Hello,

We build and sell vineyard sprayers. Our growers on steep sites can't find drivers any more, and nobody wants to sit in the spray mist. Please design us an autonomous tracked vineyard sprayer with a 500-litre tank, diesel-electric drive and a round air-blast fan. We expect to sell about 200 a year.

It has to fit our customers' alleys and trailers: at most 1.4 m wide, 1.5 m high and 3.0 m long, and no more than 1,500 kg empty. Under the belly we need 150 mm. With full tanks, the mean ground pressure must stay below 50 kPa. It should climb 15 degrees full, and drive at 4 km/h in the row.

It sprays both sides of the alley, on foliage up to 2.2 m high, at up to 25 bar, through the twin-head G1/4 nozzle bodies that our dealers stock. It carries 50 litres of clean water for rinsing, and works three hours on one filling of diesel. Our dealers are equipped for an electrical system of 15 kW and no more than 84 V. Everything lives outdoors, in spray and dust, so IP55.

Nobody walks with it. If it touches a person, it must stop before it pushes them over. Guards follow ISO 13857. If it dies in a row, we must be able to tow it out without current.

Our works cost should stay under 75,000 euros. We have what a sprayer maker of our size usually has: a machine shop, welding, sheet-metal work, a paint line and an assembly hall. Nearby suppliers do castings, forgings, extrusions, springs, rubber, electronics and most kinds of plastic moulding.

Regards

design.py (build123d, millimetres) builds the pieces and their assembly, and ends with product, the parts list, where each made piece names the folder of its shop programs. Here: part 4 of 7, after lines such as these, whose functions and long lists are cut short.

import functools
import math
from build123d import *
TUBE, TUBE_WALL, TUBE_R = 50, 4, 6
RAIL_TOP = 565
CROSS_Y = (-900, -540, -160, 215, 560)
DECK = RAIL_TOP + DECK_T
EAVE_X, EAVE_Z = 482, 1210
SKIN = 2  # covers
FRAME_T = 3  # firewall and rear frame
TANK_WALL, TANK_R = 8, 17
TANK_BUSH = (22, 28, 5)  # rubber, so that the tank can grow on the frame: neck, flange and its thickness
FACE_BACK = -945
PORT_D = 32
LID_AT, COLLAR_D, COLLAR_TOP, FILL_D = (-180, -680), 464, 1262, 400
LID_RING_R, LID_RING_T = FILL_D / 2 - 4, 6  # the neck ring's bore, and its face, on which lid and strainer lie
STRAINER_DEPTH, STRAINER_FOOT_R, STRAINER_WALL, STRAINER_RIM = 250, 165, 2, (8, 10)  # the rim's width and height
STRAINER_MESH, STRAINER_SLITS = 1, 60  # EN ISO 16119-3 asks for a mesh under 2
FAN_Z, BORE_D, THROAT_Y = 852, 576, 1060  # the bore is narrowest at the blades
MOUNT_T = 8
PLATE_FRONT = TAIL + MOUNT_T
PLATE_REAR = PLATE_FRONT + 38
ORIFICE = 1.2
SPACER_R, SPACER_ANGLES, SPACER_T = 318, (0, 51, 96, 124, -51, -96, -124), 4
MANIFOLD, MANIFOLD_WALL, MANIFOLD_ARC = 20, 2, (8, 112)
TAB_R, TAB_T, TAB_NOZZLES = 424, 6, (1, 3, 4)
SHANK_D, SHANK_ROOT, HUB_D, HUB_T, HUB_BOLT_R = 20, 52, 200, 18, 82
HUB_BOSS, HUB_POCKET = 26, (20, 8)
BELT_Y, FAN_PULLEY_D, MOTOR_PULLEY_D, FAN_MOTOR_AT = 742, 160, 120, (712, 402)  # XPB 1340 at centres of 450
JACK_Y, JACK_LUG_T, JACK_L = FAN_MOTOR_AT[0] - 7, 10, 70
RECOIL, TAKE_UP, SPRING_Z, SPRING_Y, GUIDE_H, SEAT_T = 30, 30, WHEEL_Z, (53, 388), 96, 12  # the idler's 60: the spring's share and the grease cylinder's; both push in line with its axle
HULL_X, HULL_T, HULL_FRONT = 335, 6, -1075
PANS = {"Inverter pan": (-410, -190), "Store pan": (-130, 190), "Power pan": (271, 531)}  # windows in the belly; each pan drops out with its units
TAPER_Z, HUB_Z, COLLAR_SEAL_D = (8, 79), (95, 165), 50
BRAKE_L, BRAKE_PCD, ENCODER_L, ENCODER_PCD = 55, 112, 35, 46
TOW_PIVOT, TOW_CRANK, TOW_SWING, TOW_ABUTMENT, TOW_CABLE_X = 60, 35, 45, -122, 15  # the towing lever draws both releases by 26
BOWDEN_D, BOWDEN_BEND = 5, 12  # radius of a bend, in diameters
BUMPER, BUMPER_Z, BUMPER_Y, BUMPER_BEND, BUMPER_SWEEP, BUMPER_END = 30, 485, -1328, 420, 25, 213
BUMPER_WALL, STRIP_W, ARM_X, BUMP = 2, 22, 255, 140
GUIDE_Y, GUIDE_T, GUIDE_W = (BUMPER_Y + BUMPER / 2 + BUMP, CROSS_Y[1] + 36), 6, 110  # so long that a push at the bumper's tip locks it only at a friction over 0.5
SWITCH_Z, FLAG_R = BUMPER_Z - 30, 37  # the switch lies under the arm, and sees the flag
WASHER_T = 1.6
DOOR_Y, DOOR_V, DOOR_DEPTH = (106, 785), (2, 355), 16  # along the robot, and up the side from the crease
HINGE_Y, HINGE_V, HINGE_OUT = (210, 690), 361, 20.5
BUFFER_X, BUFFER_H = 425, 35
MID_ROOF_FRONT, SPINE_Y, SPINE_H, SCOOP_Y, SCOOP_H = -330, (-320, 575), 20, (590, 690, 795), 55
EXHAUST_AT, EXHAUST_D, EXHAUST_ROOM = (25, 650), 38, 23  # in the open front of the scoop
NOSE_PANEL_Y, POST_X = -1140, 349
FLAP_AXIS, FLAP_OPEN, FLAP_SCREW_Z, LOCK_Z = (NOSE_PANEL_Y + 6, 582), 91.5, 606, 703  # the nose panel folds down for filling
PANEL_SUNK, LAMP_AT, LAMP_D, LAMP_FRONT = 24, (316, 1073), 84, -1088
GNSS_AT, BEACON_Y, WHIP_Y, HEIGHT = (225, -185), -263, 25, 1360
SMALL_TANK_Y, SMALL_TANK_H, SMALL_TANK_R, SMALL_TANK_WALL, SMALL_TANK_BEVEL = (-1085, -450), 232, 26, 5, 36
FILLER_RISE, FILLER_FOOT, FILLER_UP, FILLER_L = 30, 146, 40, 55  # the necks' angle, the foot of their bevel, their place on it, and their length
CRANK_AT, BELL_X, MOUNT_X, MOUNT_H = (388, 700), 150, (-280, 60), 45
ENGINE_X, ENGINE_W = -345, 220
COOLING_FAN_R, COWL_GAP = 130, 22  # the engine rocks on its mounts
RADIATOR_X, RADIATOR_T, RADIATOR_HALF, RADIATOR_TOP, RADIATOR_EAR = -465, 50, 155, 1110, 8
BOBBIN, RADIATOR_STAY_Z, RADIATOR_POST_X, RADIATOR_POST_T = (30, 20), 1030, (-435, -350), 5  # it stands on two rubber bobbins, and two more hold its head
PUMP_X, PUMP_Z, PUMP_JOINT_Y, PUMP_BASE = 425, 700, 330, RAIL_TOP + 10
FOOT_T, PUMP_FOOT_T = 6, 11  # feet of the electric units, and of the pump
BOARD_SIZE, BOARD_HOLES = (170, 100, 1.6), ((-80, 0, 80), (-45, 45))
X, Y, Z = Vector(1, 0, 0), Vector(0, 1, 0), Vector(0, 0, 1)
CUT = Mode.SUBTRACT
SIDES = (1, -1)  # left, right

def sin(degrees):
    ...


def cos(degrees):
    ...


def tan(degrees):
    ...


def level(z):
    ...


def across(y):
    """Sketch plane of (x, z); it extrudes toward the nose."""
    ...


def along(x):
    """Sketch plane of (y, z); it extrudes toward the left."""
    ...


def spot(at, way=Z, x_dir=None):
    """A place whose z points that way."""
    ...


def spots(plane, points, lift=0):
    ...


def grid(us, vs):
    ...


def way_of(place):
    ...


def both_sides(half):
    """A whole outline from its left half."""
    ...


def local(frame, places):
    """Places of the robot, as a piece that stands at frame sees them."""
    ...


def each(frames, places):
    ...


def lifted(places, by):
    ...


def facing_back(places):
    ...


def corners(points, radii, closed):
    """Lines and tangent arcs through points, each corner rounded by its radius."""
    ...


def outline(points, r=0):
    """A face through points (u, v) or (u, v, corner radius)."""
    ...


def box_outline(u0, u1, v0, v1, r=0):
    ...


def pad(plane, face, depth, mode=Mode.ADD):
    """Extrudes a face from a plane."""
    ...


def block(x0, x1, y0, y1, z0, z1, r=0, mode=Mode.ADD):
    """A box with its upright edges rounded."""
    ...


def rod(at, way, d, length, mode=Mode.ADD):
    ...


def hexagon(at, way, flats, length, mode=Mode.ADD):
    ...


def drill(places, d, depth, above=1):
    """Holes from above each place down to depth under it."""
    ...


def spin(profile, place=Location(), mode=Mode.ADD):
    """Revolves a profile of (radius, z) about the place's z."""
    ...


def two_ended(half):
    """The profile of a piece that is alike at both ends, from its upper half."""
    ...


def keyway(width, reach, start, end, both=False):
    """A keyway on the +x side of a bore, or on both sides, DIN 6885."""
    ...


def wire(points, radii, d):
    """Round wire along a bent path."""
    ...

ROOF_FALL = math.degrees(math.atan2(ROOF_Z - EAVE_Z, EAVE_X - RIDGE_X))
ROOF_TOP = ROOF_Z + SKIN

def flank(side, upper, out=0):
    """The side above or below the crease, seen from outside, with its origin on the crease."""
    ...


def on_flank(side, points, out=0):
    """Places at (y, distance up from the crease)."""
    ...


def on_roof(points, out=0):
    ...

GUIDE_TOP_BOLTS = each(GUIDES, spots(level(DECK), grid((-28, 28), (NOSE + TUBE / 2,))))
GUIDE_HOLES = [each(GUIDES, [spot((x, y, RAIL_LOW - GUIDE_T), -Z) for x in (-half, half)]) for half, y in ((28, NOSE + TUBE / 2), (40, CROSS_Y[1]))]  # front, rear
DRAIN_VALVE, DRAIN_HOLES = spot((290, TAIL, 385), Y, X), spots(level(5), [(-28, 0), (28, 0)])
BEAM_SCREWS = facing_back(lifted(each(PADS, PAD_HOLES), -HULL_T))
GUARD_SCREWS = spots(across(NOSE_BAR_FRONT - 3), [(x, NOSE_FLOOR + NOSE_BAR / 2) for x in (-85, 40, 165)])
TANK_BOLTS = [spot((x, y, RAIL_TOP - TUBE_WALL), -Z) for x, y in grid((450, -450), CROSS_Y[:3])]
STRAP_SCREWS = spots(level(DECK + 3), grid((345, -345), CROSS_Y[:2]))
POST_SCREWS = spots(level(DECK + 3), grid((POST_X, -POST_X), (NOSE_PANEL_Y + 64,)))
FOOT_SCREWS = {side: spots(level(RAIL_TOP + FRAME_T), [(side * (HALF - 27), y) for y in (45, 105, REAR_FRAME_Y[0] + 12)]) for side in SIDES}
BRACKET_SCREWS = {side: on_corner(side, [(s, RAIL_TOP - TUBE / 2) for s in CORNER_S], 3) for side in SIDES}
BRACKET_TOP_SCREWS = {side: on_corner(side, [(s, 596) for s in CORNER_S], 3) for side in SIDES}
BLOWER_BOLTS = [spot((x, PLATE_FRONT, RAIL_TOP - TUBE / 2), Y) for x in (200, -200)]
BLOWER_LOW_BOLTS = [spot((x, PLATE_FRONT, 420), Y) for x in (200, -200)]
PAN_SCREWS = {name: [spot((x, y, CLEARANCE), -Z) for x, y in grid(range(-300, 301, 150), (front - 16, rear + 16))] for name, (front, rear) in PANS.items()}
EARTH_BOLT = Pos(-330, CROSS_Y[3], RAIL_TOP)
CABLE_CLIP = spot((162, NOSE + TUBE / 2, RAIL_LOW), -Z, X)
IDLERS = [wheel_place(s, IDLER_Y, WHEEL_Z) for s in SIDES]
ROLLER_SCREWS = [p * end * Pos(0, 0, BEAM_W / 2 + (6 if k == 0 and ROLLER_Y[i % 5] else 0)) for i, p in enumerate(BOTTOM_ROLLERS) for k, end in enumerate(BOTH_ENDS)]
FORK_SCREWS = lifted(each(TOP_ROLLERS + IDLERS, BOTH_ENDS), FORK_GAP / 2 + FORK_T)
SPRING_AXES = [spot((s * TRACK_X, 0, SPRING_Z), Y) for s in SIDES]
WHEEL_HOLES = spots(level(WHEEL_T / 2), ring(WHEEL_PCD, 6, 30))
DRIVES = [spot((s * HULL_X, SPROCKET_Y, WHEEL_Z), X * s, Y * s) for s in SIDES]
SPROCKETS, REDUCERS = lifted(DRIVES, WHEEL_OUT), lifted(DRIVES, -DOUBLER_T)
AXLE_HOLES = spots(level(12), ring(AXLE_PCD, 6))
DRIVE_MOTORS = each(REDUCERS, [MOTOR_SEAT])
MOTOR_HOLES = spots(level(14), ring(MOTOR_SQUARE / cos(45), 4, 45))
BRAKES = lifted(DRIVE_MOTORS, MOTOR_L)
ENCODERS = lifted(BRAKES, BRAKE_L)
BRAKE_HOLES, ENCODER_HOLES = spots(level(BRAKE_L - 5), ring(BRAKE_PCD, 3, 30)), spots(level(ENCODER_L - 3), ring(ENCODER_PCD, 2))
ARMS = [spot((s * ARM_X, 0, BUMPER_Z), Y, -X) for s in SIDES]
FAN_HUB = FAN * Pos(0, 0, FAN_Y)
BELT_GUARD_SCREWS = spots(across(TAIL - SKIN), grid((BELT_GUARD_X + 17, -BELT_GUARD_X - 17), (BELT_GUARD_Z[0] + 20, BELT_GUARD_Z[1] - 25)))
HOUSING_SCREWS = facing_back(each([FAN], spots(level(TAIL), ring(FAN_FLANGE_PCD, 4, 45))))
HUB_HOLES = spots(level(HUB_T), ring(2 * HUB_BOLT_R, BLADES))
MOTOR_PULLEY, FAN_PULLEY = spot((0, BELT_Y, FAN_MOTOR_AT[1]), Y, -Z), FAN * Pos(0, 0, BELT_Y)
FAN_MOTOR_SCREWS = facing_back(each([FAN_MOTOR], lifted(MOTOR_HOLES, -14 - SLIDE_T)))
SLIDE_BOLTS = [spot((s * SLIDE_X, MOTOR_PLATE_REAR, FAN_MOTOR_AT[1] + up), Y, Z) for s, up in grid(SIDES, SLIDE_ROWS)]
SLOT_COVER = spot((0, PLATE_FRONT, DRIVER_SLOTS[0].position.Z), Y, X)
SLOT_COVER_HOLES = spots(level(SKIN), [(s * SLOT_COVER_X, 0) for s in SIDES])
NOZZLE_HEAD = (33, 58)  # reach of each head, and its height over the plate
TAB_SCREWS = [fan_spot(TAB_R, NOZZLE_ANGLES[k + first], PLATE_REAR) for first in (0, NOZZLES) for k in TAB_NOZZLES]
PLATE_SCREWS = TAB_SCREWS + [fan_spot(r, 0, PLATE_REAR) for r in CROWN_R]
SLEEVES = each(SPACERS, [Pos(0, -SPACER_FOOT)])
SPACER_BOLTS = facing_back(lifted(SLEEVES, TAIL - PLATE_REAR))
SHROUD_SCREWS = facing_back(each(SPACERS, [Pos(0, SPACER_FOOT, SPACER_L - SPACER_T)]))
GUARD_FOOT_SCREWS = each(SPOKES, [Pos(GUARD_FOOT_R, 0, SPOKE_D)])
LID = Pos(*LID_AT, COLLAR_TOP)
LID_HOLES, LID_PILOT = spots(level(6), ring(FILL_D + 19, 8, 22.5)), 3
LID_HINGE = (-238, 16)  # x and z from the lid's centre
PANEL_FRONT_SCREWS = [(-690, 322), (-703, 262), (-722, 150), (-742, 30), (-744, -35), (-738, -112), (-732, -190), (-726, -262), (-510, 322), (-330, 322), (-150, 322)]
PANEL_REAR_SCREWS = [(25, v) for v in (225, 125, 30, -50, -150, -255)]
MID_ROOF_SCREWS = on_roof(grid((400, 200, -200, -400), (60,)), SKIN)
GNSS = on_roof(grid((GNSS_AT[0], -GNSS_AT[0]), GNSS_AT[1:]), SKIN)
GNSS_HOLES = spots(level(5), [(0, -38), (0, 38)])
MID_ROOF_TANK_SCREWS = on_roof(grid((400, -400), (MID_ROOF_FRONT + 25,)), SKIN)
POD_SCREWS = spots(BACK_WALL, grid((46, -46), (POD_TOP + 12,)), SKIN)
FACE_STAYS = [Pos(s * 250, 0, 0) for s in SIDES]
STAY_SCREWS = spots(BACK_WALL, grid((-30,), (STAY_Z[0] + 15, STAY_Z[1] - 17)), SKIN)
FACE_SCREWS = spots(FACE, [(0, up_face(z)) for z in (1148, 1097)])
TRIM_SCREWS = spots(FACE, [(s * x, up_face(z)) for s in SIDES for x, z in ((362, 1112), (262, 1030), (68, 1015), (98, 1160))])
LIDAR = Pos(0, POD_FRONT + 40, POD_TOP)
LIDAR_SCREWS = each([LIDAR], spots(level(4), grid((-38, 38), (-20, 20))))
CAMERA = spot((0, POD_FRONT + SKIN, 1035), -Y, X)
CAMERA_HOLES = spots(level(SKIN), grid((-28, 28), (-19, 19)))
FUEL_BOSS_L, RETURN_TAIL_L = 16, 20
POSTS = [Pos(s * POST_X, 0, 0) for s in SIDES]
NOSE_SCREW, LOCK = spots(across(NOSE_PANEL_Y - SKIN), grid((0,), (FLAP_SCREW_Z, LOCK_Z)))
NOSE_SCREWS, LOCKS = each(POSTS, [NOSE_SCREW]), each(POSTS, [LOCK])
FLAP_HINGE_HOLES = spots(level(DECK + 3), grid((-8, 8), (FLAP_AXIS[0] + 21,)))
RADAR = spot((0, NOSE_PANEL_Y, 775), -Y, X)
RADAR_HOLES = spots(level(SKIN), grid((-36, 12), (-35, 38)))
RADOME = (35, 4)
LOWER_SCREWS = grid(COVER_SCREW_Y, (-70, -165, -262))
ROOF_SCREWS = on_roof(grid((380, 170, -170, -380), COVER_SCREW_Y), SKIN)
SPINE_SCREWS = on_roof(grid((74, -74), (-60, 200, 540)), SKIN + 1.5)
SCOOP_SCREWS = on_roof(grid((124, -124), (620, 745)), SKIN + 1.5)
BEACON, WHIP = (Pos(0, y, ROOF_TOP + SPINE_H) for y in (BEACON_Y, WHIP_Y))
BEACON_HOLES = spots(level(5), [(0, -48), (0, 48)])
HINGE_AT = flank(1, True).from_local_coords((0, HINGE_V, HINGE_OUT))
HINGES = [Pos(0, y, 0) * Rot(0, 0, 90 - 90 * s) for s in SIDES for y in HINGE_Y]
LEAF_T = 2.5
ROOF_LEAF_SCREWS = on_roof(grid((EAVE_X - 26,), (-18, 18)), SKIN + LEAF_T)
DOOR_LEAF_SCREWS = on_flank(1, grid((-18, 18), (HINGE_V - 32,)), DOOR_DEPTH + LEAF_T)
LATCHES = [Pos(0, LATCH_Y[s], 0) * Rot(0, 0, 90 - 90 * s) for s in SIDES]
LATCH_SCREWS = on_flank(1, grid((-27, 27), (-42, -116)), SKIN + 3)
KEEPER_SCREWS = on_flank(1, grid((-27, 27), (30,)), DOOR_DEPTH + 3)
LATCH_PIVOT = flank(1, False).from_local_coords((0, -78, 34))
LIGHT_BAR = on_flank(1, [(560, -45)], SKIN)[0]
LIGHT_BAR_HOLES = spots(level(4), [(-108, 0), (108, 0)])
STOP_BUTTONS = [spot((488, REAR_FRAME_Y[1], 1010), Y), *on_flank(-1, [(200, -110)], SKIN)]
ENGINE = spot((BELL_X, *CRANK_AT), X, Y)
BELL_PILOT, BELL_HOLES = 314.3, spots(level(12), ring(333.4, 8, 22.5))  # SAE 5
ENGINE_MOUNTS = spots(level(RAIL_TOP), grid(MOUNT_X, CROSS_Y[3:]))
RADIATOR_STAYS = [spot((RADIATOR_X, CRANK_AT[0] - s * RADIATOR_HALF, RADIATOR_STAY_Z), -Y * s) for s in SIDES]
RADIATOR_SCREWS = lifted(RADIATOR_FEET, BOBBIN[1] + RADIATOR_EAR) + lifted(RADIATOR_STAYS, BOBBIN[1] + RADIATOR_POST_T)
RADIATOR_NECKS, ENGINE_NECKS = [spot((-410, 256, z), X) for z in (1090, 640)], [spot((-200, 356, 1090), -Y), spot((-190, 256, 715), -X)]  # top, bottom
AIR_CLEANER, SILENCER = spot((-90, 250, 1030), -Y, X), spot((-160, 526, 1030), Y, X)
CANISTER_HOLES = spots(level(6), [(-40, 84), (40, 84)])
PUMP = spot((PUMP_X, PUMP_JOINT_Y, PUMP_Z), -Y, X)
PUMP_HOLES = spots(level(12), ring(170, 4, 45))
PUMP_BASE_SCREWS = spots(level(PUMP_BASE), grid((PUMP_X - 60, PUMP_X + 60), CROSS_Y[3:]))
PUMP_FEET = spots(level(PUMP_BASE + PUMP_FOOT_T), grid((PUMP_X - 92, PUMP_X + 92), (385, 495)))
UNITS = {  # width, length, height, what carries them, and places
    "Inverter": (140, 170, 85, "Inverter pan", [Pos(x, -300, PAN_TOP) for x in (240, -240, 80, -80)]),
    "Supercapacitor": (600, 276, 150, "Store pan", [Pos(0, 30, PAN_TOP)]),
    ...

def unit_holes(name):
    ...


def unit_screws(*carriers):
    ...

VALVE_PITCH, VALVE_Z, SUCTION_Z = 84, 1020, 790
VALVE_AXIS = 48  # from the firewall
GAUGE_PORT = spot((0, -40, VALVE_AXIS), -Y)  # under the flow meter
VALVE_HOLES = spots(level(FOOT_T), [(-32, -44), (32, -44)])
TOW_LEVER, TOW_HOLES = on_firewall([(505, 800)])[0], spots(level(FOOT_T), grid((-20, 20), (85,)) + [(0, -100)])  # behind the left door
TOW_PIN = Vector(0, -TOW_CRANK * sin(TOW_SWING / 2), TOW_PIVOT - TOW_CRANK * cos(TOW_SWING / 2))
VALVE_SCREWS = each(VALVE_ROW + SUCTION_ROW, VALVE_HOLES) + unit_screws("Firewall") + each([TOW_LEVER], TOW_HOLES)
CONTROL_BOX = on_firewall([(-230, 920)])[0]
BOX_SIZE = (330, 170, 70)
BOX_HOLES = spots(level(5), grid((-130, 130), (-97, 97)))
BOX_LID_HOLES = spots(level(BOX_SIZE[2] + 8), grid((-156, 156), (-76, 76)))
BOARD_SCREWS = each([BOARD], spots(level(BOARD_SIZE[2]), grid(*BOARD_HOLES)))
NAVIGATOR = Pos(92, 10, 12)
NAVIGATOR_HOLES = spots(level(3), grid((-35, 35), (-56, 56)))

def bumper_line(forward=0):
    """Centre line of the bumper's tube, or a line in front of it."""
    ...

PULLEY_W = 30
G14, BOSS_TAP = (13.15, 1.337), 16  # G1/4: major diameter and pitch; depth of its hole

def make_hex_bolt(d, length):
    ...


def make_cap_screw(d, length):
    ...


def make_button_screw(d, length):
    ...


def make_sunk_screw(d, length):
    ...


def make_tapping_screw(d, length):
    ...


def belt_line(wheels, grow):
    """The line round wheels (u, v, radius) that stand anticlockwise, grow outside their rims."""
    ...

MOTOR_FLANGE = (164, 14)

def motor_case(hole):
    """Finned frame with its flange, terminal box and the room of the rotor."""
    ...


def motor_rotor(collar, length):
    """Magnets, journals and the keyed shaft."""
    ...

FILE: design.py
def make_towing_bracket():
    """Cheeks, stop and cable abutment of the towing lever, which rests on its switch; the ratchet is left out"""
    with BuildPart() as bracket:
        block(-30, 30, TOW_ABUTMENT - 8, 100, 0, FOOT_T, 4)
        block(-24, 24, TOW_ABUTMENT - 8, TOW_ABUTMENT, 0, TOW_PIN.Z + 10)
        stop = 7 - TOW_PIN.Y
        pad(along(-10), outline([(stop, 0), (100, 0), (100, TOW_PIVOT - 8), (50, TOW_PIVOT - 8), (10, TOW_PIVOT + 12, 10), (-12, TOW_PIVOT + 12, 10), (-12, TOW_PIVOT - 12, 10), (stop, TOW_PIVOT - 20)]), 20)
        block(-6.1, 6.1, -20, 60, TOW_PIVOT - 22, TOW_PIVOT + 20, mode=CUT)
        rod((-10, 0, TOW_PIVOT), X, 8, 20)
        drill([spot((s * TOW_CABLE_X, TOW_ABUTMENT, TOW_PIN.Z), Y) for s in SIDES], BOWDEN_D + 1, 9)
        drill(TOW_HOLES, 6.6, FOOT_T + 1)
    return bracket.part


def make_towing_lever():
    pivot = Vector(0, 0, TOW_PIVOT)
    with BuildPart() as lever:
        rod(pivot - X * 6, X, 24, 12)
        block(-6, 6, 0, 130, TOW_PIVOT - 8, TOW_PIVOT + 8)
        spin([(0, 120), (12, 120), (12, 230, 6), (0, 230)], spot(pivot, Y))  # grip
        pad(Plane(pivot - X * 6, x_dir=TOW_PIN - pivot, z_dir=X), box_outline(0, TOW_CRANK + 7, -7, 7, 7), 12)
        rod(TOW_PIN - X * 20, X, 8, 40)
        rod(pivot - X * 6, X, 8.1, 12, CUT)
    return lever.part


def make_brake_disc():
    with BuildPart() as disc:
        rod((0, 0, 6.1), Z, 95.8, 9.8)
        hexagon((0, 0, 0), Z, 17.04, 20, CUT)
    return disc.part


def make_encoder():
    with BuildPart() as encoder:
        spin([(7, 0), (29, 0), (29, ENCODER_L - 3), (15, ENCODER_L - 3), (15, ENCODER_L), (0, ENCODER_L), (0, 6), (7, 6)])
        drill(ENCODER_HOLES, 4.5, ENCODER_L)
    return encoder.part


def make_fan_stator():
    with BuildPart() as stator:
        motor_case(10)
    return stator.part


FAN_MOTOR_END = BELT_Y + PULLEY_W / 2 - 1 - FAN_MOTOR_AT[0]


def make_fan_rotor():
    with BuildPart() as rotor:
        motor_rotor(BELT_Y - PULLEY_W / 2 - FAN_MOTOR_AT[0], FAN_MOTOR_END)
        rod((0, 0, -FAN_MOTOR_END), Z, 8, 19, CUT)
    return rotor.part


def make_belt():
    wheels = [(0, FAN_Z, FAN_PULLEY_D / 2), (0, FAN_MOTOR_AT[1], MOTOR_PULLEY_D / 2)]
    path = across(BELT_Y) * belt_line(wheels, 0)
    section = outline([(up, s * (6.99 + up * tan(18))) for s, up in ((1, 3), (1, -10), (-1, -10), (-1, 3))])
    with BuildPart() as belt:
        sweep(Plane(path @ 0, x_dir=Y.cross(path % 0), z_dir=path % 0) * section, path)
    return belt.part


# ---------------------------------------------------------------- bought: power unit, pump and electrics

ENGINE_FEET = lifted(ENGINE_MOUNTS, MOUNT_H + 10)
CANISTER_SCREWS = each([AIR_CLEANER, SILENCER], CANISTER_HOLES)


def make_engine():
    """Three cylinders, across the robot."""
    (y, z), half, front = CRANK_AT, ENGINE_W / 2, ENGINE_X
    with BuildPart() as engine:
        pad(along(front), outline([(y + u, v, r) for u, v, r in both_sides([(85, 525, 20), (half, 610, 10), (half, 770, 30), (78, 830, 20), (78, 1010, 6), (58, 1010, 0), (52, 1075, 16)])]), BELL_X - 60 - front)
        spin([(0, -70), (130, -70), (178, -30), (178, 0), (BELL_PILOT / 2, 0), (BELL_PILOT / 2, -25), (0, -25)], ENGINE)  # flywheel housing
        for x in MOUNT_X:
            block(x - 36, x + 30, CROSS_Y[3] - 25, CROSS_Y[4] + 25, RAIL_TOP + MOUNT_H, RAIL_TOP + MOUNT_H + 10, 10)
        rod((front, y, z), -X, 130, 28)  # crank pulley
        rod((front, y, 880), -X, 80, 62)  # water pump
        with Locations(spot((front - 52, y, 880), -X)):
            with PolarLocations(COOLING_FAN_R - 50, 6):
                Box(100, 52, 3, rotation=(20, 0, 0))  # cooling fan
        rod((-40, y - half - 30, 720), X, 90, 140)  # starter
        rod((front + 10, y + half + 34, 770), X, 120, 120)  # alternator
        rod((-90, y + half - 5, 690), Y, 80, 90)  # oil filter
        block(-300, -150, y - half - 44, y - 70, 760, 880, 10)  # injection pump
        block(-130, -20, y - half - 26, y - 70, 800, 900, 8)  # controller
        rod((-200, y - half + 5, 650), -Y, 24, 45)  # oil pressure sender
        rod((-320, y - 50, 1040), -Y, 20, 40)  # coolant sender
        for canister, low, high in ((AIR_CLEANER, 940, 1128), (SILENCER, 932, 1065)):  # manifolds
            x, face, _ = canister.position
            block(x - 55, x + 55, *sorted((face, y + math.copysign(50, face - y))), low, high, 6)
            rod((-310, y + math.copysign(96, face - y), 965), X, 52, 370)
        rod((-260, y, 1070), Z, 44, 22)  # oil cap
        rod(ENGINE_NECKS[0].position + Vector(0, 36, -20), Z, 40, 42)  # thermostat
        rod(ENGINE_NECKS[1].position + Vector(40, -20, 0), Y, 36, 50)  # water inlet
        for neck in ENGINE_NECKS:
            rod(neck.position, -way_of(neck), 28, 36)
        drill(ENGINE_FEET, 11, 11)
        drill(each([ENGINE], BELL_HOLES), 10, 32)
        drill(CANISTER_SCREWS, 8, 22)
    return engine.part


def make_engine_mount():
    with BuildPart() as mount:
        spin([(0, -22), (5, -22), (5, 0), (25, 0), (25, 3), (21, MOUNT_H / 2, 60), (25, MOUNT_H - 3), (25, MOUNT_H), (5, MOUNT_H), (5, MOUNT_H + 22), (0, MOUNT_H + 22)])
    return mount.part


def make_generator():
    with BuildPart() as generator:
        spin([(0, -6), (BELL_PILOT / 2 - 0.05, -6), (BELL_PILOT / 2 - 0.05, 0), (178, 0), (178, 12), (140, 12), (140, 120, 14), (70, 134), (0, 134)])
        with Locations((0, 0, 62)):
            with PolarLocations(144, 30, 6):
                Box(14, 4, 92)
        block(-45, 45, 130, 185, 24, 104, 6)  # terminal box
        drill(BELL_HOLES, 11, 13)
    return generator.part


def make_radiator():
    y, outer, inner, low = CRANK_AT[0], RADIATOR_X - RADIATOR_T / 2, RADIATOR_X + RADIATOR_T / 2, RAIL_TOP + BOBBIN[1]
    with BuildPart() as radiator:
        block(outer + 7, inner - 7, CROSS_Y[3] - 18, CROSS_Y[4] + 18, low, low + RADIATOR_EAR, 6)
        block(outer, inner, y - RADIATOR_HALF, y + RADIATOR_HALF, low, RADIATOR_TOP, 6)
        with Locations((outer, y, (low + RADIATOR_TOP) / 2)):
            with GridLocations(0, 20, 1, 14):
                Box(10, 12, 410, mode=CUT)
        rod((inner, y, 880), X, 2 * (COOLING_FAN_R + COWL_GAP + 3), 50)  # fan cowl
        rod((inner, y, 880), X, 2 * (COOLING_FAN_R + COWL_GAP), 50, CUT)
        rod((RADIATOR_X, y, RADIATOR_TOP), Z, 44, 20)  # cap
        for neck in RADIATOR_NECKS:
            rod(neck.position, -way_of(neck), 28, 32)
        drill(RADIATOR_SCREWS[:2], 9, RADIATOR_EAR + 1)
        drill(RADIATOR_STAYS, 8, 20)
    return radiator.part


def make_radiator_mount():
    r, height = BOBBIN[0] / 2, BOBBIN[1]
    with BuildPart() as mount:
        spin([(0, -16), (4, -16), (4, 0), (r, 0), (r, height), (4, height), (4, height - 12), (0, height - 12)])
    return mount.part


def canister(d, length):
    block(-52, 52, -24, 96, 0, 6, 8)
    block(-30, 30, -24, 24, 0, 22, 8)
    spin([(0, -length / 2), (d / 2, -length / 2, 12), (d / 2, length / 2, 12), (0, length / 2)], spot((0, 0, d / 2 + 4), X))
    drill(CANISTER_HOLES, 9, 7)


def make_air_cleaner():
    with BuildPart() as cleaner:
        canister(110, 260)
        rod((-90, 0, 59), Y, 48, 105)  # inlet
    return cleaner.part


def make_silencer():
    """Its tail pipe rises through the roof with room all round, and blows straight up."""
    x, y, z = SILENCER.position
    u, riser, mouth = EXHAUST_AT[0] - x, EXHAUST_AT[1] - y, z - ROOF_TOP - SCOOP_H
    with BuildPart() as silencer:
        canister(136, 300)
        wire([(140, 0, 72), (u, 0, 72), (u, -120, riser), (u, mouth, riser)], [0, 40, 60, 0], EXHAUST_D)
    return silencer.part


def make_rain_collar():
    """A cone on the tail pipe, over the hole in the roof; the screw of its band is left out"""
    bore, rim = EXHAUST_D / 2, EXHAUST_D / 2 + EXHAUST_ROOM + 13
    with BuildPart() as collar:
        spin([(bore, 18), (rim, 10), (rim, 11), (bore + 1.5, 18.7), (bore + 1.5, 30), (bore, 30)])
    return collar.part


PUMP_PORTS = [spot((-30, SUCTION_Z - PUMP_Z, 176), Z), spot((35, 130, 150), Y)]  # suction, pressure


def make_pump_case():
    """Four diaphragm heads round the crankcase, and the damper."""
    with BuildPart() as pump:
        spin([(20.05, 0), (100, 0), (100, 12), (62, 12), (62, 165, 10), (0, 165), (0, 130), (24, 130), (24, 14), (20.05, 14)])
        for k in range(4):
            spin([(0, 56), (36, 56), (36, 84), (46, 84), (46, 102), (24, 112), (0, 112)], Rot(0, 0, 90 * k) * spot((0, 0, 84), X))
        with Locations((0, 150, 84)):
            Sphere(44)
        for port in PUMP_PORTS:
            rod(port.position, -way_of(port), 25, 30)
        block(-50, 50, 30, 108, 136, 156, 8)
        drill(PUMP_HOLES, 11, 13)
    return pump.part


def make_pump_crank():
    with BuildPart() as crank:
        spin([(12.5, 1), (20, 1), (20, 14.1), (23, 14.1), (23, 129.9), (0, 129.9), (0, 52), (12.5, 52)])
        keyway(8, 15.8, 0, 52)
    return crank.part


def make_gear_motor_case():
    low = PUMP_BASE - PUMP_Z
    with BuildPart() as case:
        spin([(15.05, 0), (100, 0), (100, -14), (62, -14), (62, -200), (75, -200), (75, -385, 14), (0, -385), (0, -120), (30, -120), (30, -24), (15.05, -24)])
        pad(level(-36), outline(both_sides([(106, low), (106, low + PUMP_FOOT_T), (72, low + PUMP_FOOT_T), (72, 72, 30)])) - Face(Wire.make_circle(50)), -148)
        block(-30, 30, 70, 100, -300, -230, 5)  # terminal box
        drill(PUMP_HOLES, 10, 27)
        drill(local(PUMP, PUMP_FEET), 9, 11)
    return case.part


def make_gear_motor_output():
    with BuildPart() as shaft:
        spin([(0, 50), (12.49, 50), (12.49, 0), (15, 0), (15, -24.1), (29, -24.1), (29, -119.9), (0, -119.9)])
        block(0, 15.5, -3.99, 3.99, 6, 46)
    return shaft.part


def terminals(name):
    """Where leads leave the top of a unit."""
    return spots(level(UNITS[name][2] + 14), TERMINALS[name])


TERMINALS = {
    "Inverter": grid((-40, 0, 40), (-60, 60)),
    "Supercapacitor": grid((-200, -150, -250), (90,)),
    "Battery": grid((-55,), (-80, 80)),
    "Master switch": grid((-42, -14, 14, 42), (-56, -22)),
    "Power box": grid((-60, -20, 20, 60), (-80, 0, 80)),
    "Converter": grid((-30, 30), (-50,)),
    "Braking resistor": [(0, -70), (-30, 70), (30, 70)],
    "Safety relay": grid((-36, 0, 36), (-44, 0, 44)) + [(22, 22)],
    "Relay box": grid((-36, 0), (-44, 0, 44)),
}


def make_unit(name):
    width, length, height = UNITS[name][:3]
    with BuildPart() as unit:
        block(-width / 2, width / 2, -length / 2 - 20, length / 2 + 20, 0, FOOT_T, 6)
        block(-width / 2, width / 2, -length / 2, length / 2, 0, height, 8)
        with Locations(*terminals(name)):
            Cylinder(13, 14, align=(Align.CENTER, Align.CENTER, Align.MAX))
        if name in ("Inverter", "Converter"):
            with Locations((0, 0 if name == "Inverter" else 25, height)):
                with GridLocations(12, 0, int(width / 12) - 1, 1):
                    Box(3, 70, 24)
        if name == "Master switch":
            rod((0, 36, height), Z, 52, 8)
            block(-7, 7, 8, 64, height, height + 30, 6)  # its handle
        drill(unit_holes(name), 6.6, FOOT_T + 1)
    return unit.part


def make_valve(kind):
    """A module of the valve row: kind is "valve" with its actuator, "filter" with its bowl, or "meter"."""
    half = VALVE_PITCH / 2
    with BuildPart() as valve:
        block(-half + 2, half - 2, -54, 10, 0, FOOT_T, 4)
        block(-22, 22, -24, 10, 0, VALVE_AXIS, 4)
        spin(two_ended([(24, half - 8), (29, half - 8), (29, half), (0, half)]), spot((0, 0, VALVE_AXIS), X))
        if kind == "filter":
            spin([(0, 0), (25, 0), (25, 100, 14), (0, 100)], spot((0, 0, VALVE_AXIS), -Y))
        else:
            pad(across(0), box_outline(-30, 30, VALVE_AXIS - 30, VALVE_AXIS + 30, 10), -95 if kind == "valve" else -50)
        if kind == "valve":
            rod((0, 0, VALVE_AXIS), -Y, 28, 60)
        if kind == "meter":
            rod(GAUGE_PORT.position, Y, 24, 20)
            drill([GAUGE_PORT], G14[0], 14)
        drill(VALVE_HOLES, 6.6, 7)
    return valve.part


def make_pressure_sensor():
    with BuildPart() as sensor:
        spin([(0, -12), (G14[0] / 2, -12), (G14[0] / 2, 0), (10, 0), (10, 46), (0, 46)])
        hexagon((0, 0, 0), Z, 22, 9)
    return sensor.part


BOX_GLANDS = [spot((x, -BOX_SIZE[1] / 2 - 16, z), -Y) for z in (17, 37, 57) for x in range(-80, 81, 20)]


def make_control_box():
    length, width, height = BOX_SIZE
    with BuildPart() as box:
        block(-length / 2, length / 2, -width / 2, width / 2, 0, height, 8)
        for x in (-130, 130):
            block(x - 14, x + 14, -width / 2 - 22, width / 2 + 22, 0, 5, 6)
        pad(level(4), outline(both_sides([(length / 2 - 16, 3 - width / 2), (length / 2 - 16, 16 - width / 2), (length / 2 - 3, 16 - width / 2), (length / 2 - 3, width / 2 - 16), (length / 2 - 16, width / 2 - 16), (length / 2 - 16, width / 2 - 3)]), 3), height, CUT)
        for p in lifted(BOARD_SCREWS, -BOARD_SIZE[2]) + lifted(each([NAVIGATOR], NAVIGATOR_HOLES), -3):
            rod(p.position, -Z, 8, 10)
        with Locations(*BOX_GLANDS):
            Cylinder(8, 16, align=(Align.CENTER, Align.CENTER, Align.MAX))
        drill(BOX_GLANDS, 8, 20)
        drill(BOARD_SCREWS, 3, 9.6)
        drill(each([NAVIGATOR], NAVIGATOR_HOLES), 3, 11)
        drill(BOX_LID_HOLES, 4, 20)
        drill(BOX_HOLES, 6.6, 6)
    return box.part


def make_box_lid():
    length, width, height = BOX_SIZE
    with BuildPart() as lid:
        block(-length / 2, length / 2, -width / 2, width / 2, height, height + 8, 8)
        block(16 - length / 2, length / 2 - 16, 6 - width / 2, width / 2 - 6, height, height + 5, 6, CUT)
        drill(BOX_LID_HOLES, 4.5, 9)
    return lid.part


def make_navigator():
    with BuildPart() as navigator:
        block(-48, 48, -62, 62, 0, 3, 4)
        block(-48, 48, -48, 48, 0, 38, 5)
        drill(NAVIGATOR_HOLES, 3.4, 4)
    return navigator.part


# ---------------------------------------------------------------- bought: fittings


def make_tank_fitting(bore, tail, inside):
    """Spun into its hole: a flange, a hose tail outside, and a pipe inside."""
    with BuildPart() as fitting:
        spin([(0, -inside), (PORT_D / 2, -inside), (PORT_D / 2, 0), (27, 0), (27, 6), (tail / 2, 6), (tail / 2, 26), (0, 26)])
        if bore:
            rod((0, 0, 26), -Z, bore, inside + 26, CUT)
    return fitting.part


SUMP_TAILS = [spot((50, 0, 57), X), Pos(0, 0, 96)]  # suction, drain


def make_tank_outlet():
    """A tee that ends flush with the sump's floor."""
    suction, drain = (p.position for p in SUMP_TAILS)
    with BuildPart() as tee:
        spin([(0, -TANK_WALL), (PORT_D / 2, -TANK_WALL), (PORT_D / 2, 0), (27, 0), (27, 6), (18, 6), (18, suction.Z + 17), (9.5, suction.Z + 17), (9.5, drain.Z), (0, drain.Z)])
        rod(suction, -X, 25, suction.X)
        rod((0, 0, -TANK_WALL), Z, 26, TANK_WALL + suction.Z + 12, CUT)
        rod(suction, -X, 21, suction.X, CUT)
        rod(drain, -Z, 15, 30, CUT)
    return tee.part


def make_drain_valve():
    with BuildPart() as valve:
        block(-38, 38, -19, 19, 0, 5, 12)
        spin([(0, -36), (9.5, -36), (9.5, -10), (12.5, -10), (12.5, 0), (15, 0), (15, 14), (19, 18), (19, 46), (13, 52), (13, 66), (0, 66)])
        rod((0, 0, 32), -Y, 12, 30)
        block(-8, 70, -34, -30, 24, 40)
        rod((0, 0, -36), Z, 15, 58, CUT)
        rod((0, 0, 66), -Z, 18, 24, CUT)
        drill(DRAIN_HOLES, 6.6, 6)
    return valve.part


def make_small_filler():
    with BuildPart() as filler:
        spin([(17, -8), (20, -8), (20, 0), (25, 0), (25, 5), (20, 5), (20, FILLER_L), (24, FILLER_L), (24, FILLER_L + 14, 4), (0, FILLER_L + 14), (0, FILLER_L + 11), (17, FILLER_L + 11)])
    return filler.part


def make_water_filler():
    """A hose clicks on to it."""
    with BuildPart() as filler:
        spin([(5, -8), (20, -8), (20, 0), (25, 0), (25, 5), (12, 5), (12, 28), (8, 28), (8, 48), (5, 48)])
    return filler.part


def make_rinse_vent():
    """Lets the air out of the rinse tank's top, and the hose's surplus after it; its valve discs are left out"""
    with BuildPart() as vent:
        spin([(13, -SMALL_TANK_WALL), (PORT_D / 2, -SMALL_TANK_WALL), (PORT_D / 2, 0), (27, 0), (27, 3), (18, 3), (18, 11), (24, 11), (24, 14), (0, 14), (0, 11), (13, 11)])
        with Locations((0, 0, 7)):
            with PolarLocations(14, 4):
                Box(12, 16, 8, mode=CUT)
    return vent.part


def make_fuel_tail():
    with BuildPart() as boss:
        spin([(3, -5), (8, -5), (8, 0), (14, 0), (14, 4), (11, 4), (11, FUEL_BOSS_L), (G14[0] / 2, FUEL_BOSS_L), (G14[0] / 2, 3), (3, 3)])
    return boss.part


COCK_TAIL, COCK_PLUG = spot((36, 0, 52), X), spot((26, 0, 86), X)


def make_fuel_cock():
    with BuildPart() as cock:
        spin([(0, -11), (G14[0] / 2, -11), (G14[0] / 2, 0), (10, 0), (10, 38), (14, 38), (14, 66), (17, 66), (17, 104, 3), (0, 104)])
        rod(COCK_TAIL.position, -X, 8, 36)
        rod(COCK_PLUG.position, -X, 14, 14)
        rod((0, 0, -11), Z, 6, COCK_TAIL.position.Z + 15, CUT)
        rod(COCK_TAIL.position, -X, 5.5, 36, CUT)
    return cock.part


def make_return_tail():
    """Its standpipe ends above the fuel, so that a torn hose can't drain the tank."""
    top = 3 * SMALL_TANK_WALL - SMALL_TANK_H
    with BuildPart() as tail:
        spin([(2.5, top), (5, top), (6, -SMALL_TANK_WALL), (8, -SMALL_TANK_WALL), (8, 0), (14, 0), (14, 4), (4, 4), (4, RETURN_TAIL_L), (2.5, RETURN_TAIL_L)])
    return tail.part


RINSE_TAIL = spot((46, 0, 76), X)


def make_water_tail():
    """An elbow of the main suction's bore: at 60 l/min it loses 0.15 bar with its hose."""
    tip = RINSE_TAIL.position
    with BuildPart() as elbow:
        spin([(0, -SMALL_TANK_WALL), (PORT_D / 2, -SMALL_TANK_WALL), (PORT_D / 2, 0), (27, 0), (27, 6), (16, 6), (16, tip.Z + 16), (0, tip.Z + 16)])
        rod(tip, -X, 25, tip.X)
        rod((0, 0, -SMALL_TANK_WALL), Z, 26, SMALL_TANK_WALL + tip.Z + 12, CUT)
        rod(tip, -X, 21, tip.X, CUT)
    return elbow.part


def make_manifold_tail():
    """An elbow whose hose tail points outward."""
    with BuildPart() as tail:
        block(-MANIFOLD / 2, MANIFOLD / 2, -MANIFOLD / 2, MANIFOLD / 2, 0, 4, 2)
        rod((0, 0, 0), Z, 18, 23)
        rod((0, 0, 14), X, 10.5, 30)
        rod((0, 0, 0), Z, 11, 19, CUT)
        rod((0, 0, 14), X, 8.5, 30, CUT)
    return tail.part


def make_nozzle_body():
    """Stem with its anti-drip valve, and a barrel that a hand turns to feed one head or neither; it is drawn as one piece, open to the red tip"""
    reach, high = NOZZLE_HEAD
    with BuildPart() as body:
        spin([(0, -11), (G14[0] / 2, -11), (G14[0] / 2, 0), (15, 0), (15, 2), (8, 2), (8, 44), (12, 46), (12, 68), (7, 75), (0, 75)])
        hexagon((0, 0, 2), Z, 22, 8)
        spin([(0, 0), (8, 0), (8, 12), (12, 12), (12, 24, 3), (0, 24)], spot((0, 0, 25), Y))
        spin(two_ended([(7, 17), (11, 17), (11, reach, 3), (0, reach)]), spot((0, 0, high), X))
        rod((0, 0, -11), Z, 6, high + 11, CUT)
        rod((0, 0, high), X, 4, reach, CUT)
        rod((-reach, 0, high), X, 4, reach - 8, CUT)
    return body.part


def make_nozzle_tip():
    with BuildPart() as tip:
        spin([(2, 0), (6.5, 0), (5.5, 11), (ORIFICE / 2, 11), (ORIFICE / 2, 9), (2, 8)])
    return tip.part


LID_AXIS, LID_OPEN, LID_D = spot((LID_HINGE[0], 0, LID_HINGE[1]), -Y, X), 110, 455


def make_lid_frame():
    """Neck ring with the hinge's lugs and stop."""
    x, z = LID_HINGE
    with BuildPart() as frame:
        spin([(LID_RING_R, -10), (FILL_D / 2 - 0.5, -10), (FILL_D / 2 - 0.5, 0), (LID_D / 2, 0), (LID_D / 2, LID_RING_T), (LID_RING_R, LID_RING_T)])
        for y in (62, -50):
            pad(across(y), outline([(x + 24, 0), (x + 24, 5.5), (x + 10, 5.5), (x + 9, z + 8), (x - 10, z + 14), (x - 20, z + 10), (x - 14, 0)]), 12)
        rod((x, 62, z), -Y, 8, 124, CUT)
        pad(Plane(LID_AXIS * Rot(0, 0, LID_OPEN)).offset(-55), box_outline(11, 21, 4, 10), 110)
        drill(LID_HOLES, 4.3, 7, 0.1)
    return frame.part


def make_filler_strainer():
    """A basket that hangs by its rim in the neck ring, under the lid; its mesh is drawn as slits"""
    (width, height), top, foot, wall = STRAINER_RIM, LID_RING_R - 1, STRAINER_FOOT_R, STRAINER_WALL
    rim, floor = LID_RING_R + width, -STRAINER_DEPTH
    with BuildPart() as basket:
        spin([(0, floor), (foot, floor), (top, 0), (rim, 0), (rim, height), (top - wall, height), (top - wall, 0), (foot - wall, floor + wall), (0, floor + wall)])
        with BuildSketch(level(floor)):
            with PolarLocations(foot, STRAINER_SLITS):
                Rectangle(foot, STRAINER_MESH)
        extrude(amount=STRAINER_DEPTH - 30, mode=CUT)
    return basket.part


def make_lid():
    (x, z), rim = LID_HINGE, LID_D / 2 - 4
    with BuildPart() as lid:
        spin([(rim, LID_RING_T), (rim, z + 4, 5), (200, z + 4), (60, z + 22, 600), (0, z + 22), (0, z + 19), (60, z + 19, 597), (198, z + 1), (rim - 3, z + 1), (rim - 3, LID_RING_T)])
        block(x, x + 26, -49.7, 49.7, z - 4, z + 4)
        rod((x, 49.7, z), -Y, 16, 99.4)
        rod((x, 50, z), -Y, 8.3, 100, CUT)
        block(20, 200, -20, 20, z + 4, z + 22, 6)
    return lid.part


def make_lid_handle():
    low = LID_HINGE[1] + 22
    with BuildPart() as handle:
        pad(across(26), outline([(10, low), (10, low + 5), (150, low + 8, 20), (LID_D / 2 + 52, low + 2, 6), (LID_D / 2 + 52, 4), (LID_D / 2 + 4, 4), (LID_D / 2 + 4, low - 14), (204, low - 14), (204, low)]), 52)
        block(LID_D / 2 + 14, LID_D / 2 + 42, -18, 18, 0, 60, 5, CUT)
    return handle.part


LAMP_L = FACE_BACK - LAMP_FRONT


def make_lamp():
    with BuildPart() as lamp:
        spin([(0, -12), (4, -12), (4, 0), (12, 0), (12, 52), (LAMP_D / 2, 66, 8), (LAMP_D / 2, LAMP_L - 4), (LAMP_D / 2 - 4, LAMP_L - 4), (LAMP_D / 2 - 4, LAMP_L - 8), (0, LAMP_L - 8)])
    return lamp.part


def make_lamp_lens():
    with BuildPart() as lens:
        spin([(0, LAMP_L - 8), (LAMP_D / 2 - 4, LAMP_L - 8), (LAMP_D / 2 - 4, LAMP_L - 3), (18, LAMP_L + 2, 60), (0, LAMP_L + 2)])
    return lens.part


def make_lidar():
    with BuildPart() as lidar:
        block(-32.5, 32.5, -32.5, 32.5, 0, 26, 6)
        spin([(0, 26), (30, 26), (25, 42), (0, 42)])
        block(-44, 44, -28, 28, 0, 4, 5)
        drill(local(LIDAR, LIDAR_SCREWS), 4.5, 5)
    return lidar.part


def make_lidar_dome():
    with BuildPart() as dome:
        spin([(0, 42), (23, 42), (23, 67, 22), (0, 67)])
    return dome.part


def make_camera():
    with BuildPart() as camera:
        block(-35, 35, -26, 26, -40, 0, 5)
        spin([(0, 0), (12, 0), (12, 10), (9, 10), (0, 12)])
        for s, v in grid(SIDES, (-16, 0, 16)):
            rod((s * 35, v, -18), X * s, 6, 2)  # the heads of its case's screws
        drill(CAMERA_HOLES, 4, 12)
    return camera.part


def make_radar():
    u, v = RADOME
    with BuildPart() as radar:
        block(-46, 56, -45, 46, -26, 0, 6)
        block(u - 13, u + 13, v - 13, v + 13, 0, 10, 3)
        drill(RADAR_HOLES, 4, 12)
    return radar.part


def make_beacon_base():
    with BuildPart() as base:
        block(-9, 9, -56, 56, 0, 5, 8)
        spin([(0, 0), (38, 0), (38, 14), (34.9, 14), (34.9, 16), (35.9, 16), (35, 19), (0, 19)])  # the lens catches behind its bead
        drill(BEACON_HOLES, 4.5, 6)
    return base.part


def make_beacon_lens():
    top = HEIGHT - ROOF_TOP - SPINE_H
    with BuildPart() as lens:
        spin([(38, 14), (41, 16), (40, top, 8), (0, top), (0, top - 2), (38, top - 2, 6), (36, 16), (35, 16), (35, 14)])
        for z in range(32, top - 12, 18):
            spin([(39.5, z - 3), (42, z - 1), (42, z + 1), (39.5, z + 3)])  # ribs
    return lens.part


UNC58 = (15.875, 2.309)  # 5/8-11: major diameter and pitch


def make_antenna_foot():
    with BuildPart() as foot:
        block(-16, 16, -50, 50, 0, 5, 15)
        rod((0, 0, 0), Z, 26, 20)
        rod((0, 0, 20), Z, UNC58[0], 14)
        drill(GNSS_HOLES, 6.6, 6)
    return foot.part


def make_antenna():
    with BuildPart() as antenna:
        spin([(UNC58[0] / 2, 20), (24, 20), (42, 42), (66, 50), (66, 57, 3), (32, 74, 95), (0, 74), (0, 38), (UNC58[0] / 2, 38)])
    return antenna.part


def make_whip():
    with BuildPart() as whip:
        spin([(0, -8), (3, -8), (3, 0), (8, 0), (8, 12), (5, 24), (4, 84, 3), (0, 84)])
    return whip.part


def make_buffer():
    with BuildPart() as buffer:
        spin([(0, -12), (2.5, -12), (2.5, 0), (18, 0), (14, BUFFER_H, 3), (0, BUFFER_H)])
    return buffer.part


HINGE_L, KNUCKLE_D, HINGE_PIN = 60, 9, 4

def make_roof_leaf():
    plane = Plane(on_roof([(EAVE_X, 0)], SKIN)[0].position, x_dir=(cos(ROOF_FALL), 0, -sin(ROOF_FALL)), z_dir=(sin(ROOF_FALL), 0, cos(ROOF_FALL)))
    with BuildPart() as leaf:
        pad(plane, box_outline(-36, HINGE_AT.X - EAVE_X, -HINGE_L / 2, HINGE_L / 2, 1), LEAF_T)
        rod(HINGE_AT - Y * HINGE_L / 2, Y, KNUCKLE_D, HINGE_L)
        rod(HINGE_AT - Y * 12.2, Y, KNUCKLE_D + 5, 24.4, CUT)
        rod(HINGE_AT - Y * 13, Y, HINGE_PIN, 26)
        drill(ROOF_LEAF_SCREWS, 5.5, 3)
    return leaf.part


def make_door_leaf():
    with BuildPart() as leaf:
        pad(flank(1, True, DOOR_DEPTH), box_outline(-HINGE_L / 2, HINGE_L / 2, HINGE_V - 42, HINGE_V - 7, 1), LEAF_T)
        pad(flank(1, True, DOOR_DEPTH), box_outline(-12, 12, HINGE_V - 9, HINGE_V), LEAF_T)
        rod(HINGE_AT - Y * 12, Y, KNUCKLE_D, 24)
        rod(HINGE_AT - Y * 12, Y, HINGE_PIN + 0.1, 24, CUT)
        drill(DOOR_LEAF_SCREWS, 5.5, 3)
    return leaf.part


def make_flap_hinge():
    """The half on the deck reaches forward to the pin, so that the panel's edge swings in under it."""
    y, z = FLAP_AXIS
    with BuildPart() as leaf:
        pad(along(-15), outline([(y, z + 3), (y + 12, z + 3, 4), (y + 12, DECK + 3), (y + 30, DECK + 3), (y + 30, DECK), (y + 8, DECK), (y + 8, z - 3), (y, z - 3)]), 30)
        rod((-15, y, z), X, 10, 30)
        rod((-7.2, y, z), X, 14, 14.4, CUT)
        rod((-8, y, z), X, HINGE_PIN, 16)
        drill(FLAP_HINGE_HOLES, 5.5, 4)
    return leaf.part


def make_flap_leaf():
    y, z = FLAP_AXIS
    with BuildPart() as leaf:
        block(-15, 15, NOSE_PANEL_Y, y, z + 8, FLAP_SCREW_Z + 12)
        block(-7, 7, NOSE_PANEL_Y, y, z, z + 8)
        rod((-7, y, z), X, 10, 14)
        rod((-7, y, z), X, HINGE_PIN + 0.1, 14, CUT)
        drill([NOSE_SCREW], 6, 10)
    return leaf.part


STUD_FLAT = 2  # from the axis; it turns the tongue


def make_lock_stud():
    with BuildPart() as stud:
        spin([(0, -9), (3, -9), (3, 0.5), (7, 0.5), (7, 3.5, 1), (0, 3.5)])
        block(-1.5, 1.5, -7, 7, 3, 12, 1)  # wing
        block(STUD_FLAT, 4, -4, 4, -10, -SKIN - 2, mode=CUT)
    return stud.part


def make_lock_tongue():
    with BuildPart() as tongue:
        rod((0, 0, -SKIN - 0.05), -Z, 12, 6.95)
        block(-5, 5, -18, 0, -SKIN - 6, -SKIN - 3, 2)
        rod((0, 0, 0), -Z, 5.96, 10, CUT)
        block(STUD_FLAT, 4, -3, 3, -9, -SKIN - 2)
    return tongue.part


LATCH_HOOK = flank(1, True).from_local_coords((0, 50, 29))  # the loop's cross bar


def make_latch_base():
    """Base plate with the toggle lever, shut past centre."""
    side = Plane(flank(1, False).origin, x_dir=flank(1, False).y_dir, z_dir=Y)  # up the panel, and out from it
    with BuildPart() as base:
        pad(flank(1, False, SKIN), box_outline(-34, 34, -126, -30, 5), 3)
        pad(side.offset(-12), outline([(-34, 5), (-34, 32, 8), (-78, 44, 20), (-128, 30), (-128, 20), (-100, 20), (-100, 5)]), 24)
        rod(LATCH_PIVOT - Y * 23, Y, 8, 46)
        drill(LATCH_SCREWS, 5.5, 4)
    return base.part


def make_latch_grip():
    side = Plane(flank(1, False).origin, x_dir=flank(1, False).y_dir, z_dir=Y)
    with BuildPart() as grip:
        pad(side.offset(-9), outline([(-128, 20), (-128, 30), (-205, 24, 20), (-232, 34, 3), (-236, 26, 3), (-207, 14, 28)]), 18)
    return grip.part


def make_latch_loop():
    up = (LATCH_HOOK - LATCH_PIVOT).normalized()
    with BuildPart() as loop:
        wire([LATCH_PIVOT + up * 6 + Y * 17, LATCH_HOOK + Y * 17, LATCH_HOOK - Y * 17, LATCH_PIVOT + up * 6 - Y * 17], [0, 8, 8, 0], 6)
        for y in (12.2, -21.2):
            rod(LATCH_PIVOT + Y * y, Y, 18, 9)
        rod(LATCH_PIVOT - Y * 23, Y, 8.1, 46, CUT)
    return loop.part


def make_keeper():
    reach = (LATCH_HOOK - LATCH_PIVOT).length
    with BuildPart() as keeper:
        rod(LATCH_PIVOT - Y * 7, Y, 2 * (reach - 3.05), 14)
        pad(flank(1, True, DOOR_DEPTH), box_outline(-7, 7, 24, 60), 24, Mode.INTERSECT)
        pad(flank(1, True, DOOR_DEPTH), box_outline(-34, 34, 18, 46, 4), 3)
        drill(KEEPER_SCREWS, 5.5, 4)
    return keeper.part


def make_light_bar():
    with BuildPart() as bar:
        block(-116, 116, -14, 14, 0, 4, 8)
        block(-100, 100, -14, 14, 0, 14, 12)
        drill(LIGHT_BAR_HOLES, 4.5, 5)
    return bar.part


def make_stop_button():
    with BuildPart() as button:
        spin([(0, -44), (10, -44), (10, -14), (11, -14), (11, 0), (15, 0), (15, 8), (9, 8), (9, 18), (20, 18), (20, 30, 8), (0, 30)])
    return button.part


def make_safety_edge():
    with BuildPart() as edge:
        path = corners(*bumper_line(BUMPER / 2), False)
        sweep(Plane(path @ 0, x_dir=Z, z_dir=path % 0) * outline(both_sides([(12, 0), (15, -STRIP_W / 2, 4), (8, -STRIP_W, 8)])), path)
    return edge.part


def make_switch_nut():
    with BuildPart() as nut:
        hexagon((0, 0, 0), Z, 17, 4)
        rod((0, 0, 0), Z, 12, 4, CUT)
    return nut.part


def make_bumper_switch():
    with BuildPart() as switch:
        rod((0, 0, 0), -Z, 12, 50)
    return switch.part


# ---------------------------------------------------------------- fasteners and the places of small parts

HEX, CAP, BUTTON, SUNK, TAPPING, NYLON = "ISO4017", "ISO4762", "ISO7380", "ISO10642", "TAPPING", "ISO10511"
FAN_SHAFT_WASHERS = [FAN_PULLEY * Rot(180, 0, 0) * Pos(0, 0, PULLEY_W / 2), FAN_HUB * Pos(0, 0, HUB_BOSS), MOTOR_PULLEY * Pos(0, 0, PULLEY_W / 2)]
# Screws in the running gear, the drives and the fan are set with threadlocker
SCREWS = {  # standard, thread, length, places
    "Beam screw": (CAP, 12, 55, BEAM_SCREWS),
    "Roller bolt": (HEX, 12, 25, ROLLER_SCREWS),
    "Fork bolt": (HEX, 12, 25, FORK_SCREWS),
    "Wheel bolt": (HEX, 10, 35, each(SPROCKETS + IDLERS, WHEEL_HOLES)),
    "Axle screw": (CAP, 10, 40, each(DRIVES, AXLE_HOLES)),
    "Hub bolt": (HEX, 12, 25, lifted(DRIVES, HUB_Z[1] + 6)),
    "Motor screw": (CAP, 10, 25, each(DRIVE_MOTORS, MOTOR_HOLES)),
    "Brake screw": (CAP, 6, 60, each(BRAKES, BRAKE_HOLES)),
    "Encoder screw": (CAP, 4, 40, each(ENCODERS, ENCODER_HOLES)),
    "Guard bolt": (HEX, 8, 16, GUARD_SCREWS),
    "Unit screw": (CAP, 6, 12, unit_screws(*PANS, "Battery tray")),
    "Pan screw": (SUNK, 6, 12, [p for places in PAN_SCREWS.values() for p in places]),
    "Earth bolt": (HEX, 8, 16, [EARTH_BOLT]),
    "Clip screw": (BUTTON, 5, 12, lifted([CABLE_CLIP], 2)),
    "Fan motor bolt": (HEX, 10, 20, FAN_MOTOR_SCREWS),
    "Slide bolt": (HEX, 10, 16, SLIDE_BOLTS),
    "Jack screw": (HEX, 10, JACK_L, [Pos(0, JACK_Y, FAN_MOTOR_AT[1] + MOTOR_FLANGE[0] / 2 + JACK_L)]),
    "Drain screw": (CAP, 6, 12, each([DRAIN_VALVE], DRAIN_HOLES)),
    "Guide bolt": (HEX, 8, 80, GUIDE_TOP_BOLTS),
    "Guide screw": (CAP, 8, 20, lifted(GUIDE_HOLES[1], WASHER_T)),
    "Flap screw": (BUTTON, 5, 12, each(POSTS, FLAP_HINGE_HOLES)),
    "Shaft screw": (CAP, 8, 16, lifted(FAN_SHAFT_WASHERS, 4)),
    "Generator screw": (CAP, 10, 25, each([ENGINE], BELL_HOLES)),
    "Canister bolt": (HEX, 8, 20, CANISTER_SCREWS),
    "Radiator bolt": (HEX, 8, 16, RADIATOR_SCREWS),
    "Pump base screw": (CAP, 8, 25, PUMP_BASE_SCREWS),
    "Pump foot screw": (CAP, 8, 20, PUMP_FEET),
    "Pump bolt": (HEX, 10, 25, each([PUMP], PUMP_HOLES)),
    "Strap screw": (CAP, 8, 20, STRAP_SCREWS),
    "Post screw": (CAP, 6, 16, POST_SCREWS),
    "Tank bolt": (CAP, 10, 30, lifted(TANK_BOLTS, TANK_BUSH[2])),
    "Foot bolt": (HEX, 8, 16, FOOT_SCREWS[1] + FOOT_SCREWS[-1]),
    "Corner bolt": (HEX, 8, 16, [p for s in SIDES for p in BRACKET_SCREWS[s] + BRACKET_TOP_SCREWS[s]]),
    "Valve screw": (CAP, 6, 20, VALVE_SCREWS),
    "Box screw": (CAP, 6, 16, each([CONTROL_BOX], BOX_HOLES)),
    "Box lid screw": (CAP, 4, 16, each([CONTROL_BOX], BOX_LID_HOLES)),
    "Board screw": (CAP, 3, 8, each([CONTROL_BOX], BOARD_SCREWS + each([NAVIGATOR], NAVIGATOR_HOLES))),
    "Lid screw": (TAPPING, 3.9, 16, each([LID], LID_HOLES)),
    "Pod screw": (BUTTON, 6, 16, POD_SCREWS + each(FACE_STAYS, STAY_SCREWS)),
    "Face screw": (BUTTON, 5, 12, each(FACE_STAYS, FACE_SCREWS)),
    "Trim screw": (BUTTON, 5, 12, TRIM_SCREWS),
    "Lidar screw": (BUTTON, 4, 12, LIDAR_SCREWS),
    "Sensor screw": (BUTTON, 4, 10, each([CAMERA], CAMERA_HOLES) + each([RADAR], RADAR_HOLES)),
    "Nose screw": (BUTTON, 6, 8, NOSE_SCREWS),
    "Panel screw": (BUTTON, 6, 16, [p for s in SIDES for p in on_flank(s, PANEL_FRONT_SCREWS + PANEL_REAR_SCREWS, SKIN)] + MID_ROOF_SCREWS + MID_ROOF_TANK_SCREWS),
    "Antenna screw": (BUTTON, 6, 20, each(GNSS, GNSS_HOLES)),
    "Cover screw": (BUTTON, 5, 12, on_flank(1, LOWER_SCREWS, SKIN) + on_flank(-1, LOWER_SCREWS, SKIN) + ROOF_SCREWS),
    "Spine screw": (BUTTON, 5, 12, SPINE_SCREWS + SCOOP_SCREWS),
    "Beacon screw": (BUTTON, 4, 12, each([BEACON], BEACON_HOLES)),
    "Light bar screw": (BUTTON, 4, 12, each([LIGHT_BAR], LIGHT_BAR_HOLES)),
    "Roof leaf screw": (BUTTON, 5, 12, each(HINGES, ROOF_LEAF_SCREWS)),
    "Door screw": (BUTTON, 5, 12, [p for k in (0, 1) for p in each(HINGES[2 * k:2 * k + 2], DOOR_LEAF_SCREWS) + each(LATCHES[k:k + 1], KEEPER_SCREWS)]),
    "Latch screw": (BUTTON, 5, 12, each(LATCHES, LATCH_SCREWS)),
    "Blower bolt": (HEX, 12, 80, BLOWER_BOLTS),
    "Blower foot bolt": (HEX, 12, 30, BLOWER_LOW_BOLTS),
    "Belt guard screw": (CAP, 6, 8, BELT_GUARD_SCREWS),
    "Slot cover screw": (CAP, 6, 8, each([SLOT_COVER], SLOT_COVER_HOLES)),
    "Housing screw": (CAP, 10, 25, HOUSING_SCREWS),
    "Spacer bolt": (HEX, 8, 60, SPACER_BOLTS),
    "Shroud bolt": (HEX, 8, 20, SHROUD_SCREWS),
    "Fan guard screw": (BUTTON, 8, 20, GUARD_FOOT_SCREWS),
    "Manifold screw": (BUTTON, 6, 50, lifted(PLATE_SCREWS, WASHER_T)),
    "Blade screw": (CAP, 6, 45, each([FAN_HUB], HUB_HOLES)),
}
NUTS = {  # standard, thread, height, places
    "Tensioner nut": (NYLON, 20, 18, facing_back(lifted(SPRING_AXES, SPRING_Y[0] - SEAT_T))),
    "Bumper nut": ("ISO4035", 16, 8, each(ARMS, [Pos(0, 0, GUIDE_Y[1] + y) for y in (3, 11)])),
    "Guide nut": (NYLON, 8, 6.8, lifted(GUIDE_HOLES[0], WASHER_T)),
    "Mount nut": (NYLON, 10, 8.4, ENGINE_FEET),
    "Blower nut": (NYLON, 12, 10.8, facing_back(lifted(BLOWER_BOLTS, -MOUNT_T - TUBE) + lifted(BLOWER_LOW_BOLTS, -MOUNT_T - HULL_T))),
    "Spacer nut": (NYLON, 8, 6.8, lifted(SLEEVES, SPACER_T)),
    "Blade nut": (NYLON, 6, 5.2, facing_back(lifted(each([FAN_HUB], HUB_HOLES), -2 * HUB_T))),
    "Beacon nut": (NYLON, 4, 3.2, facing_back(lifted(each([BEACON], BEACON_HOLES), -6.5))),
    "Whip nut": ("ISO4035", 6, 3.2, facing_back(lifted([WHIP], -1.5))),
    "Trim nut": (NYLON, 5, 4.7, facing_back(lifted(TRIM_SCREWS, -SKIN))),
}
BUMPER_PLACE = Pos(0, BUMPER_Y, BUMPER_Z)
BUMPER_ENDS = [BUMPER_PLACE * spot((x, y, 0), (math.copysign(cos(BUMPER_SWEEP), x), sin(BUMPER_SWEEP), 0), Z) for x, y in bumper_line()[0][::3]]
BUMPER_SWITCHES = [spot((s * ARM_X, GUIDE_Y[1] - 1.5, SWITCH_Z), Y) for s in SIDES]
STOP_NUTS = facing_back(lifted(STOP_BUTTONS[:1], -FRAME_T) + lifted(STOP_BUTTONS[1:], -SKIN))
MANIFOLD_TABS = lifted(TAB_SCREWS, PLATE_FRONT - PLATE_REAR - TAB_T)
TANK_FITTINGS = {"Agitator": (8, 10, 220), "Rinse head": (6, 8, 260), "Level sensor": (0, 22, 30)}  # bore, tail, reach into the tank


def placed(part, places):
    return [p * part for p in places]


def screws(name):
    standard, d, length, places = SCREWS[name]
    return placed({HEX: make_hex_bolt, CAP: make_cap_screw, BUTTON: make_button_screw, SUNK: make_sunk_screw, TAPPING: make_tapping_screw}[standard](d, length), places)
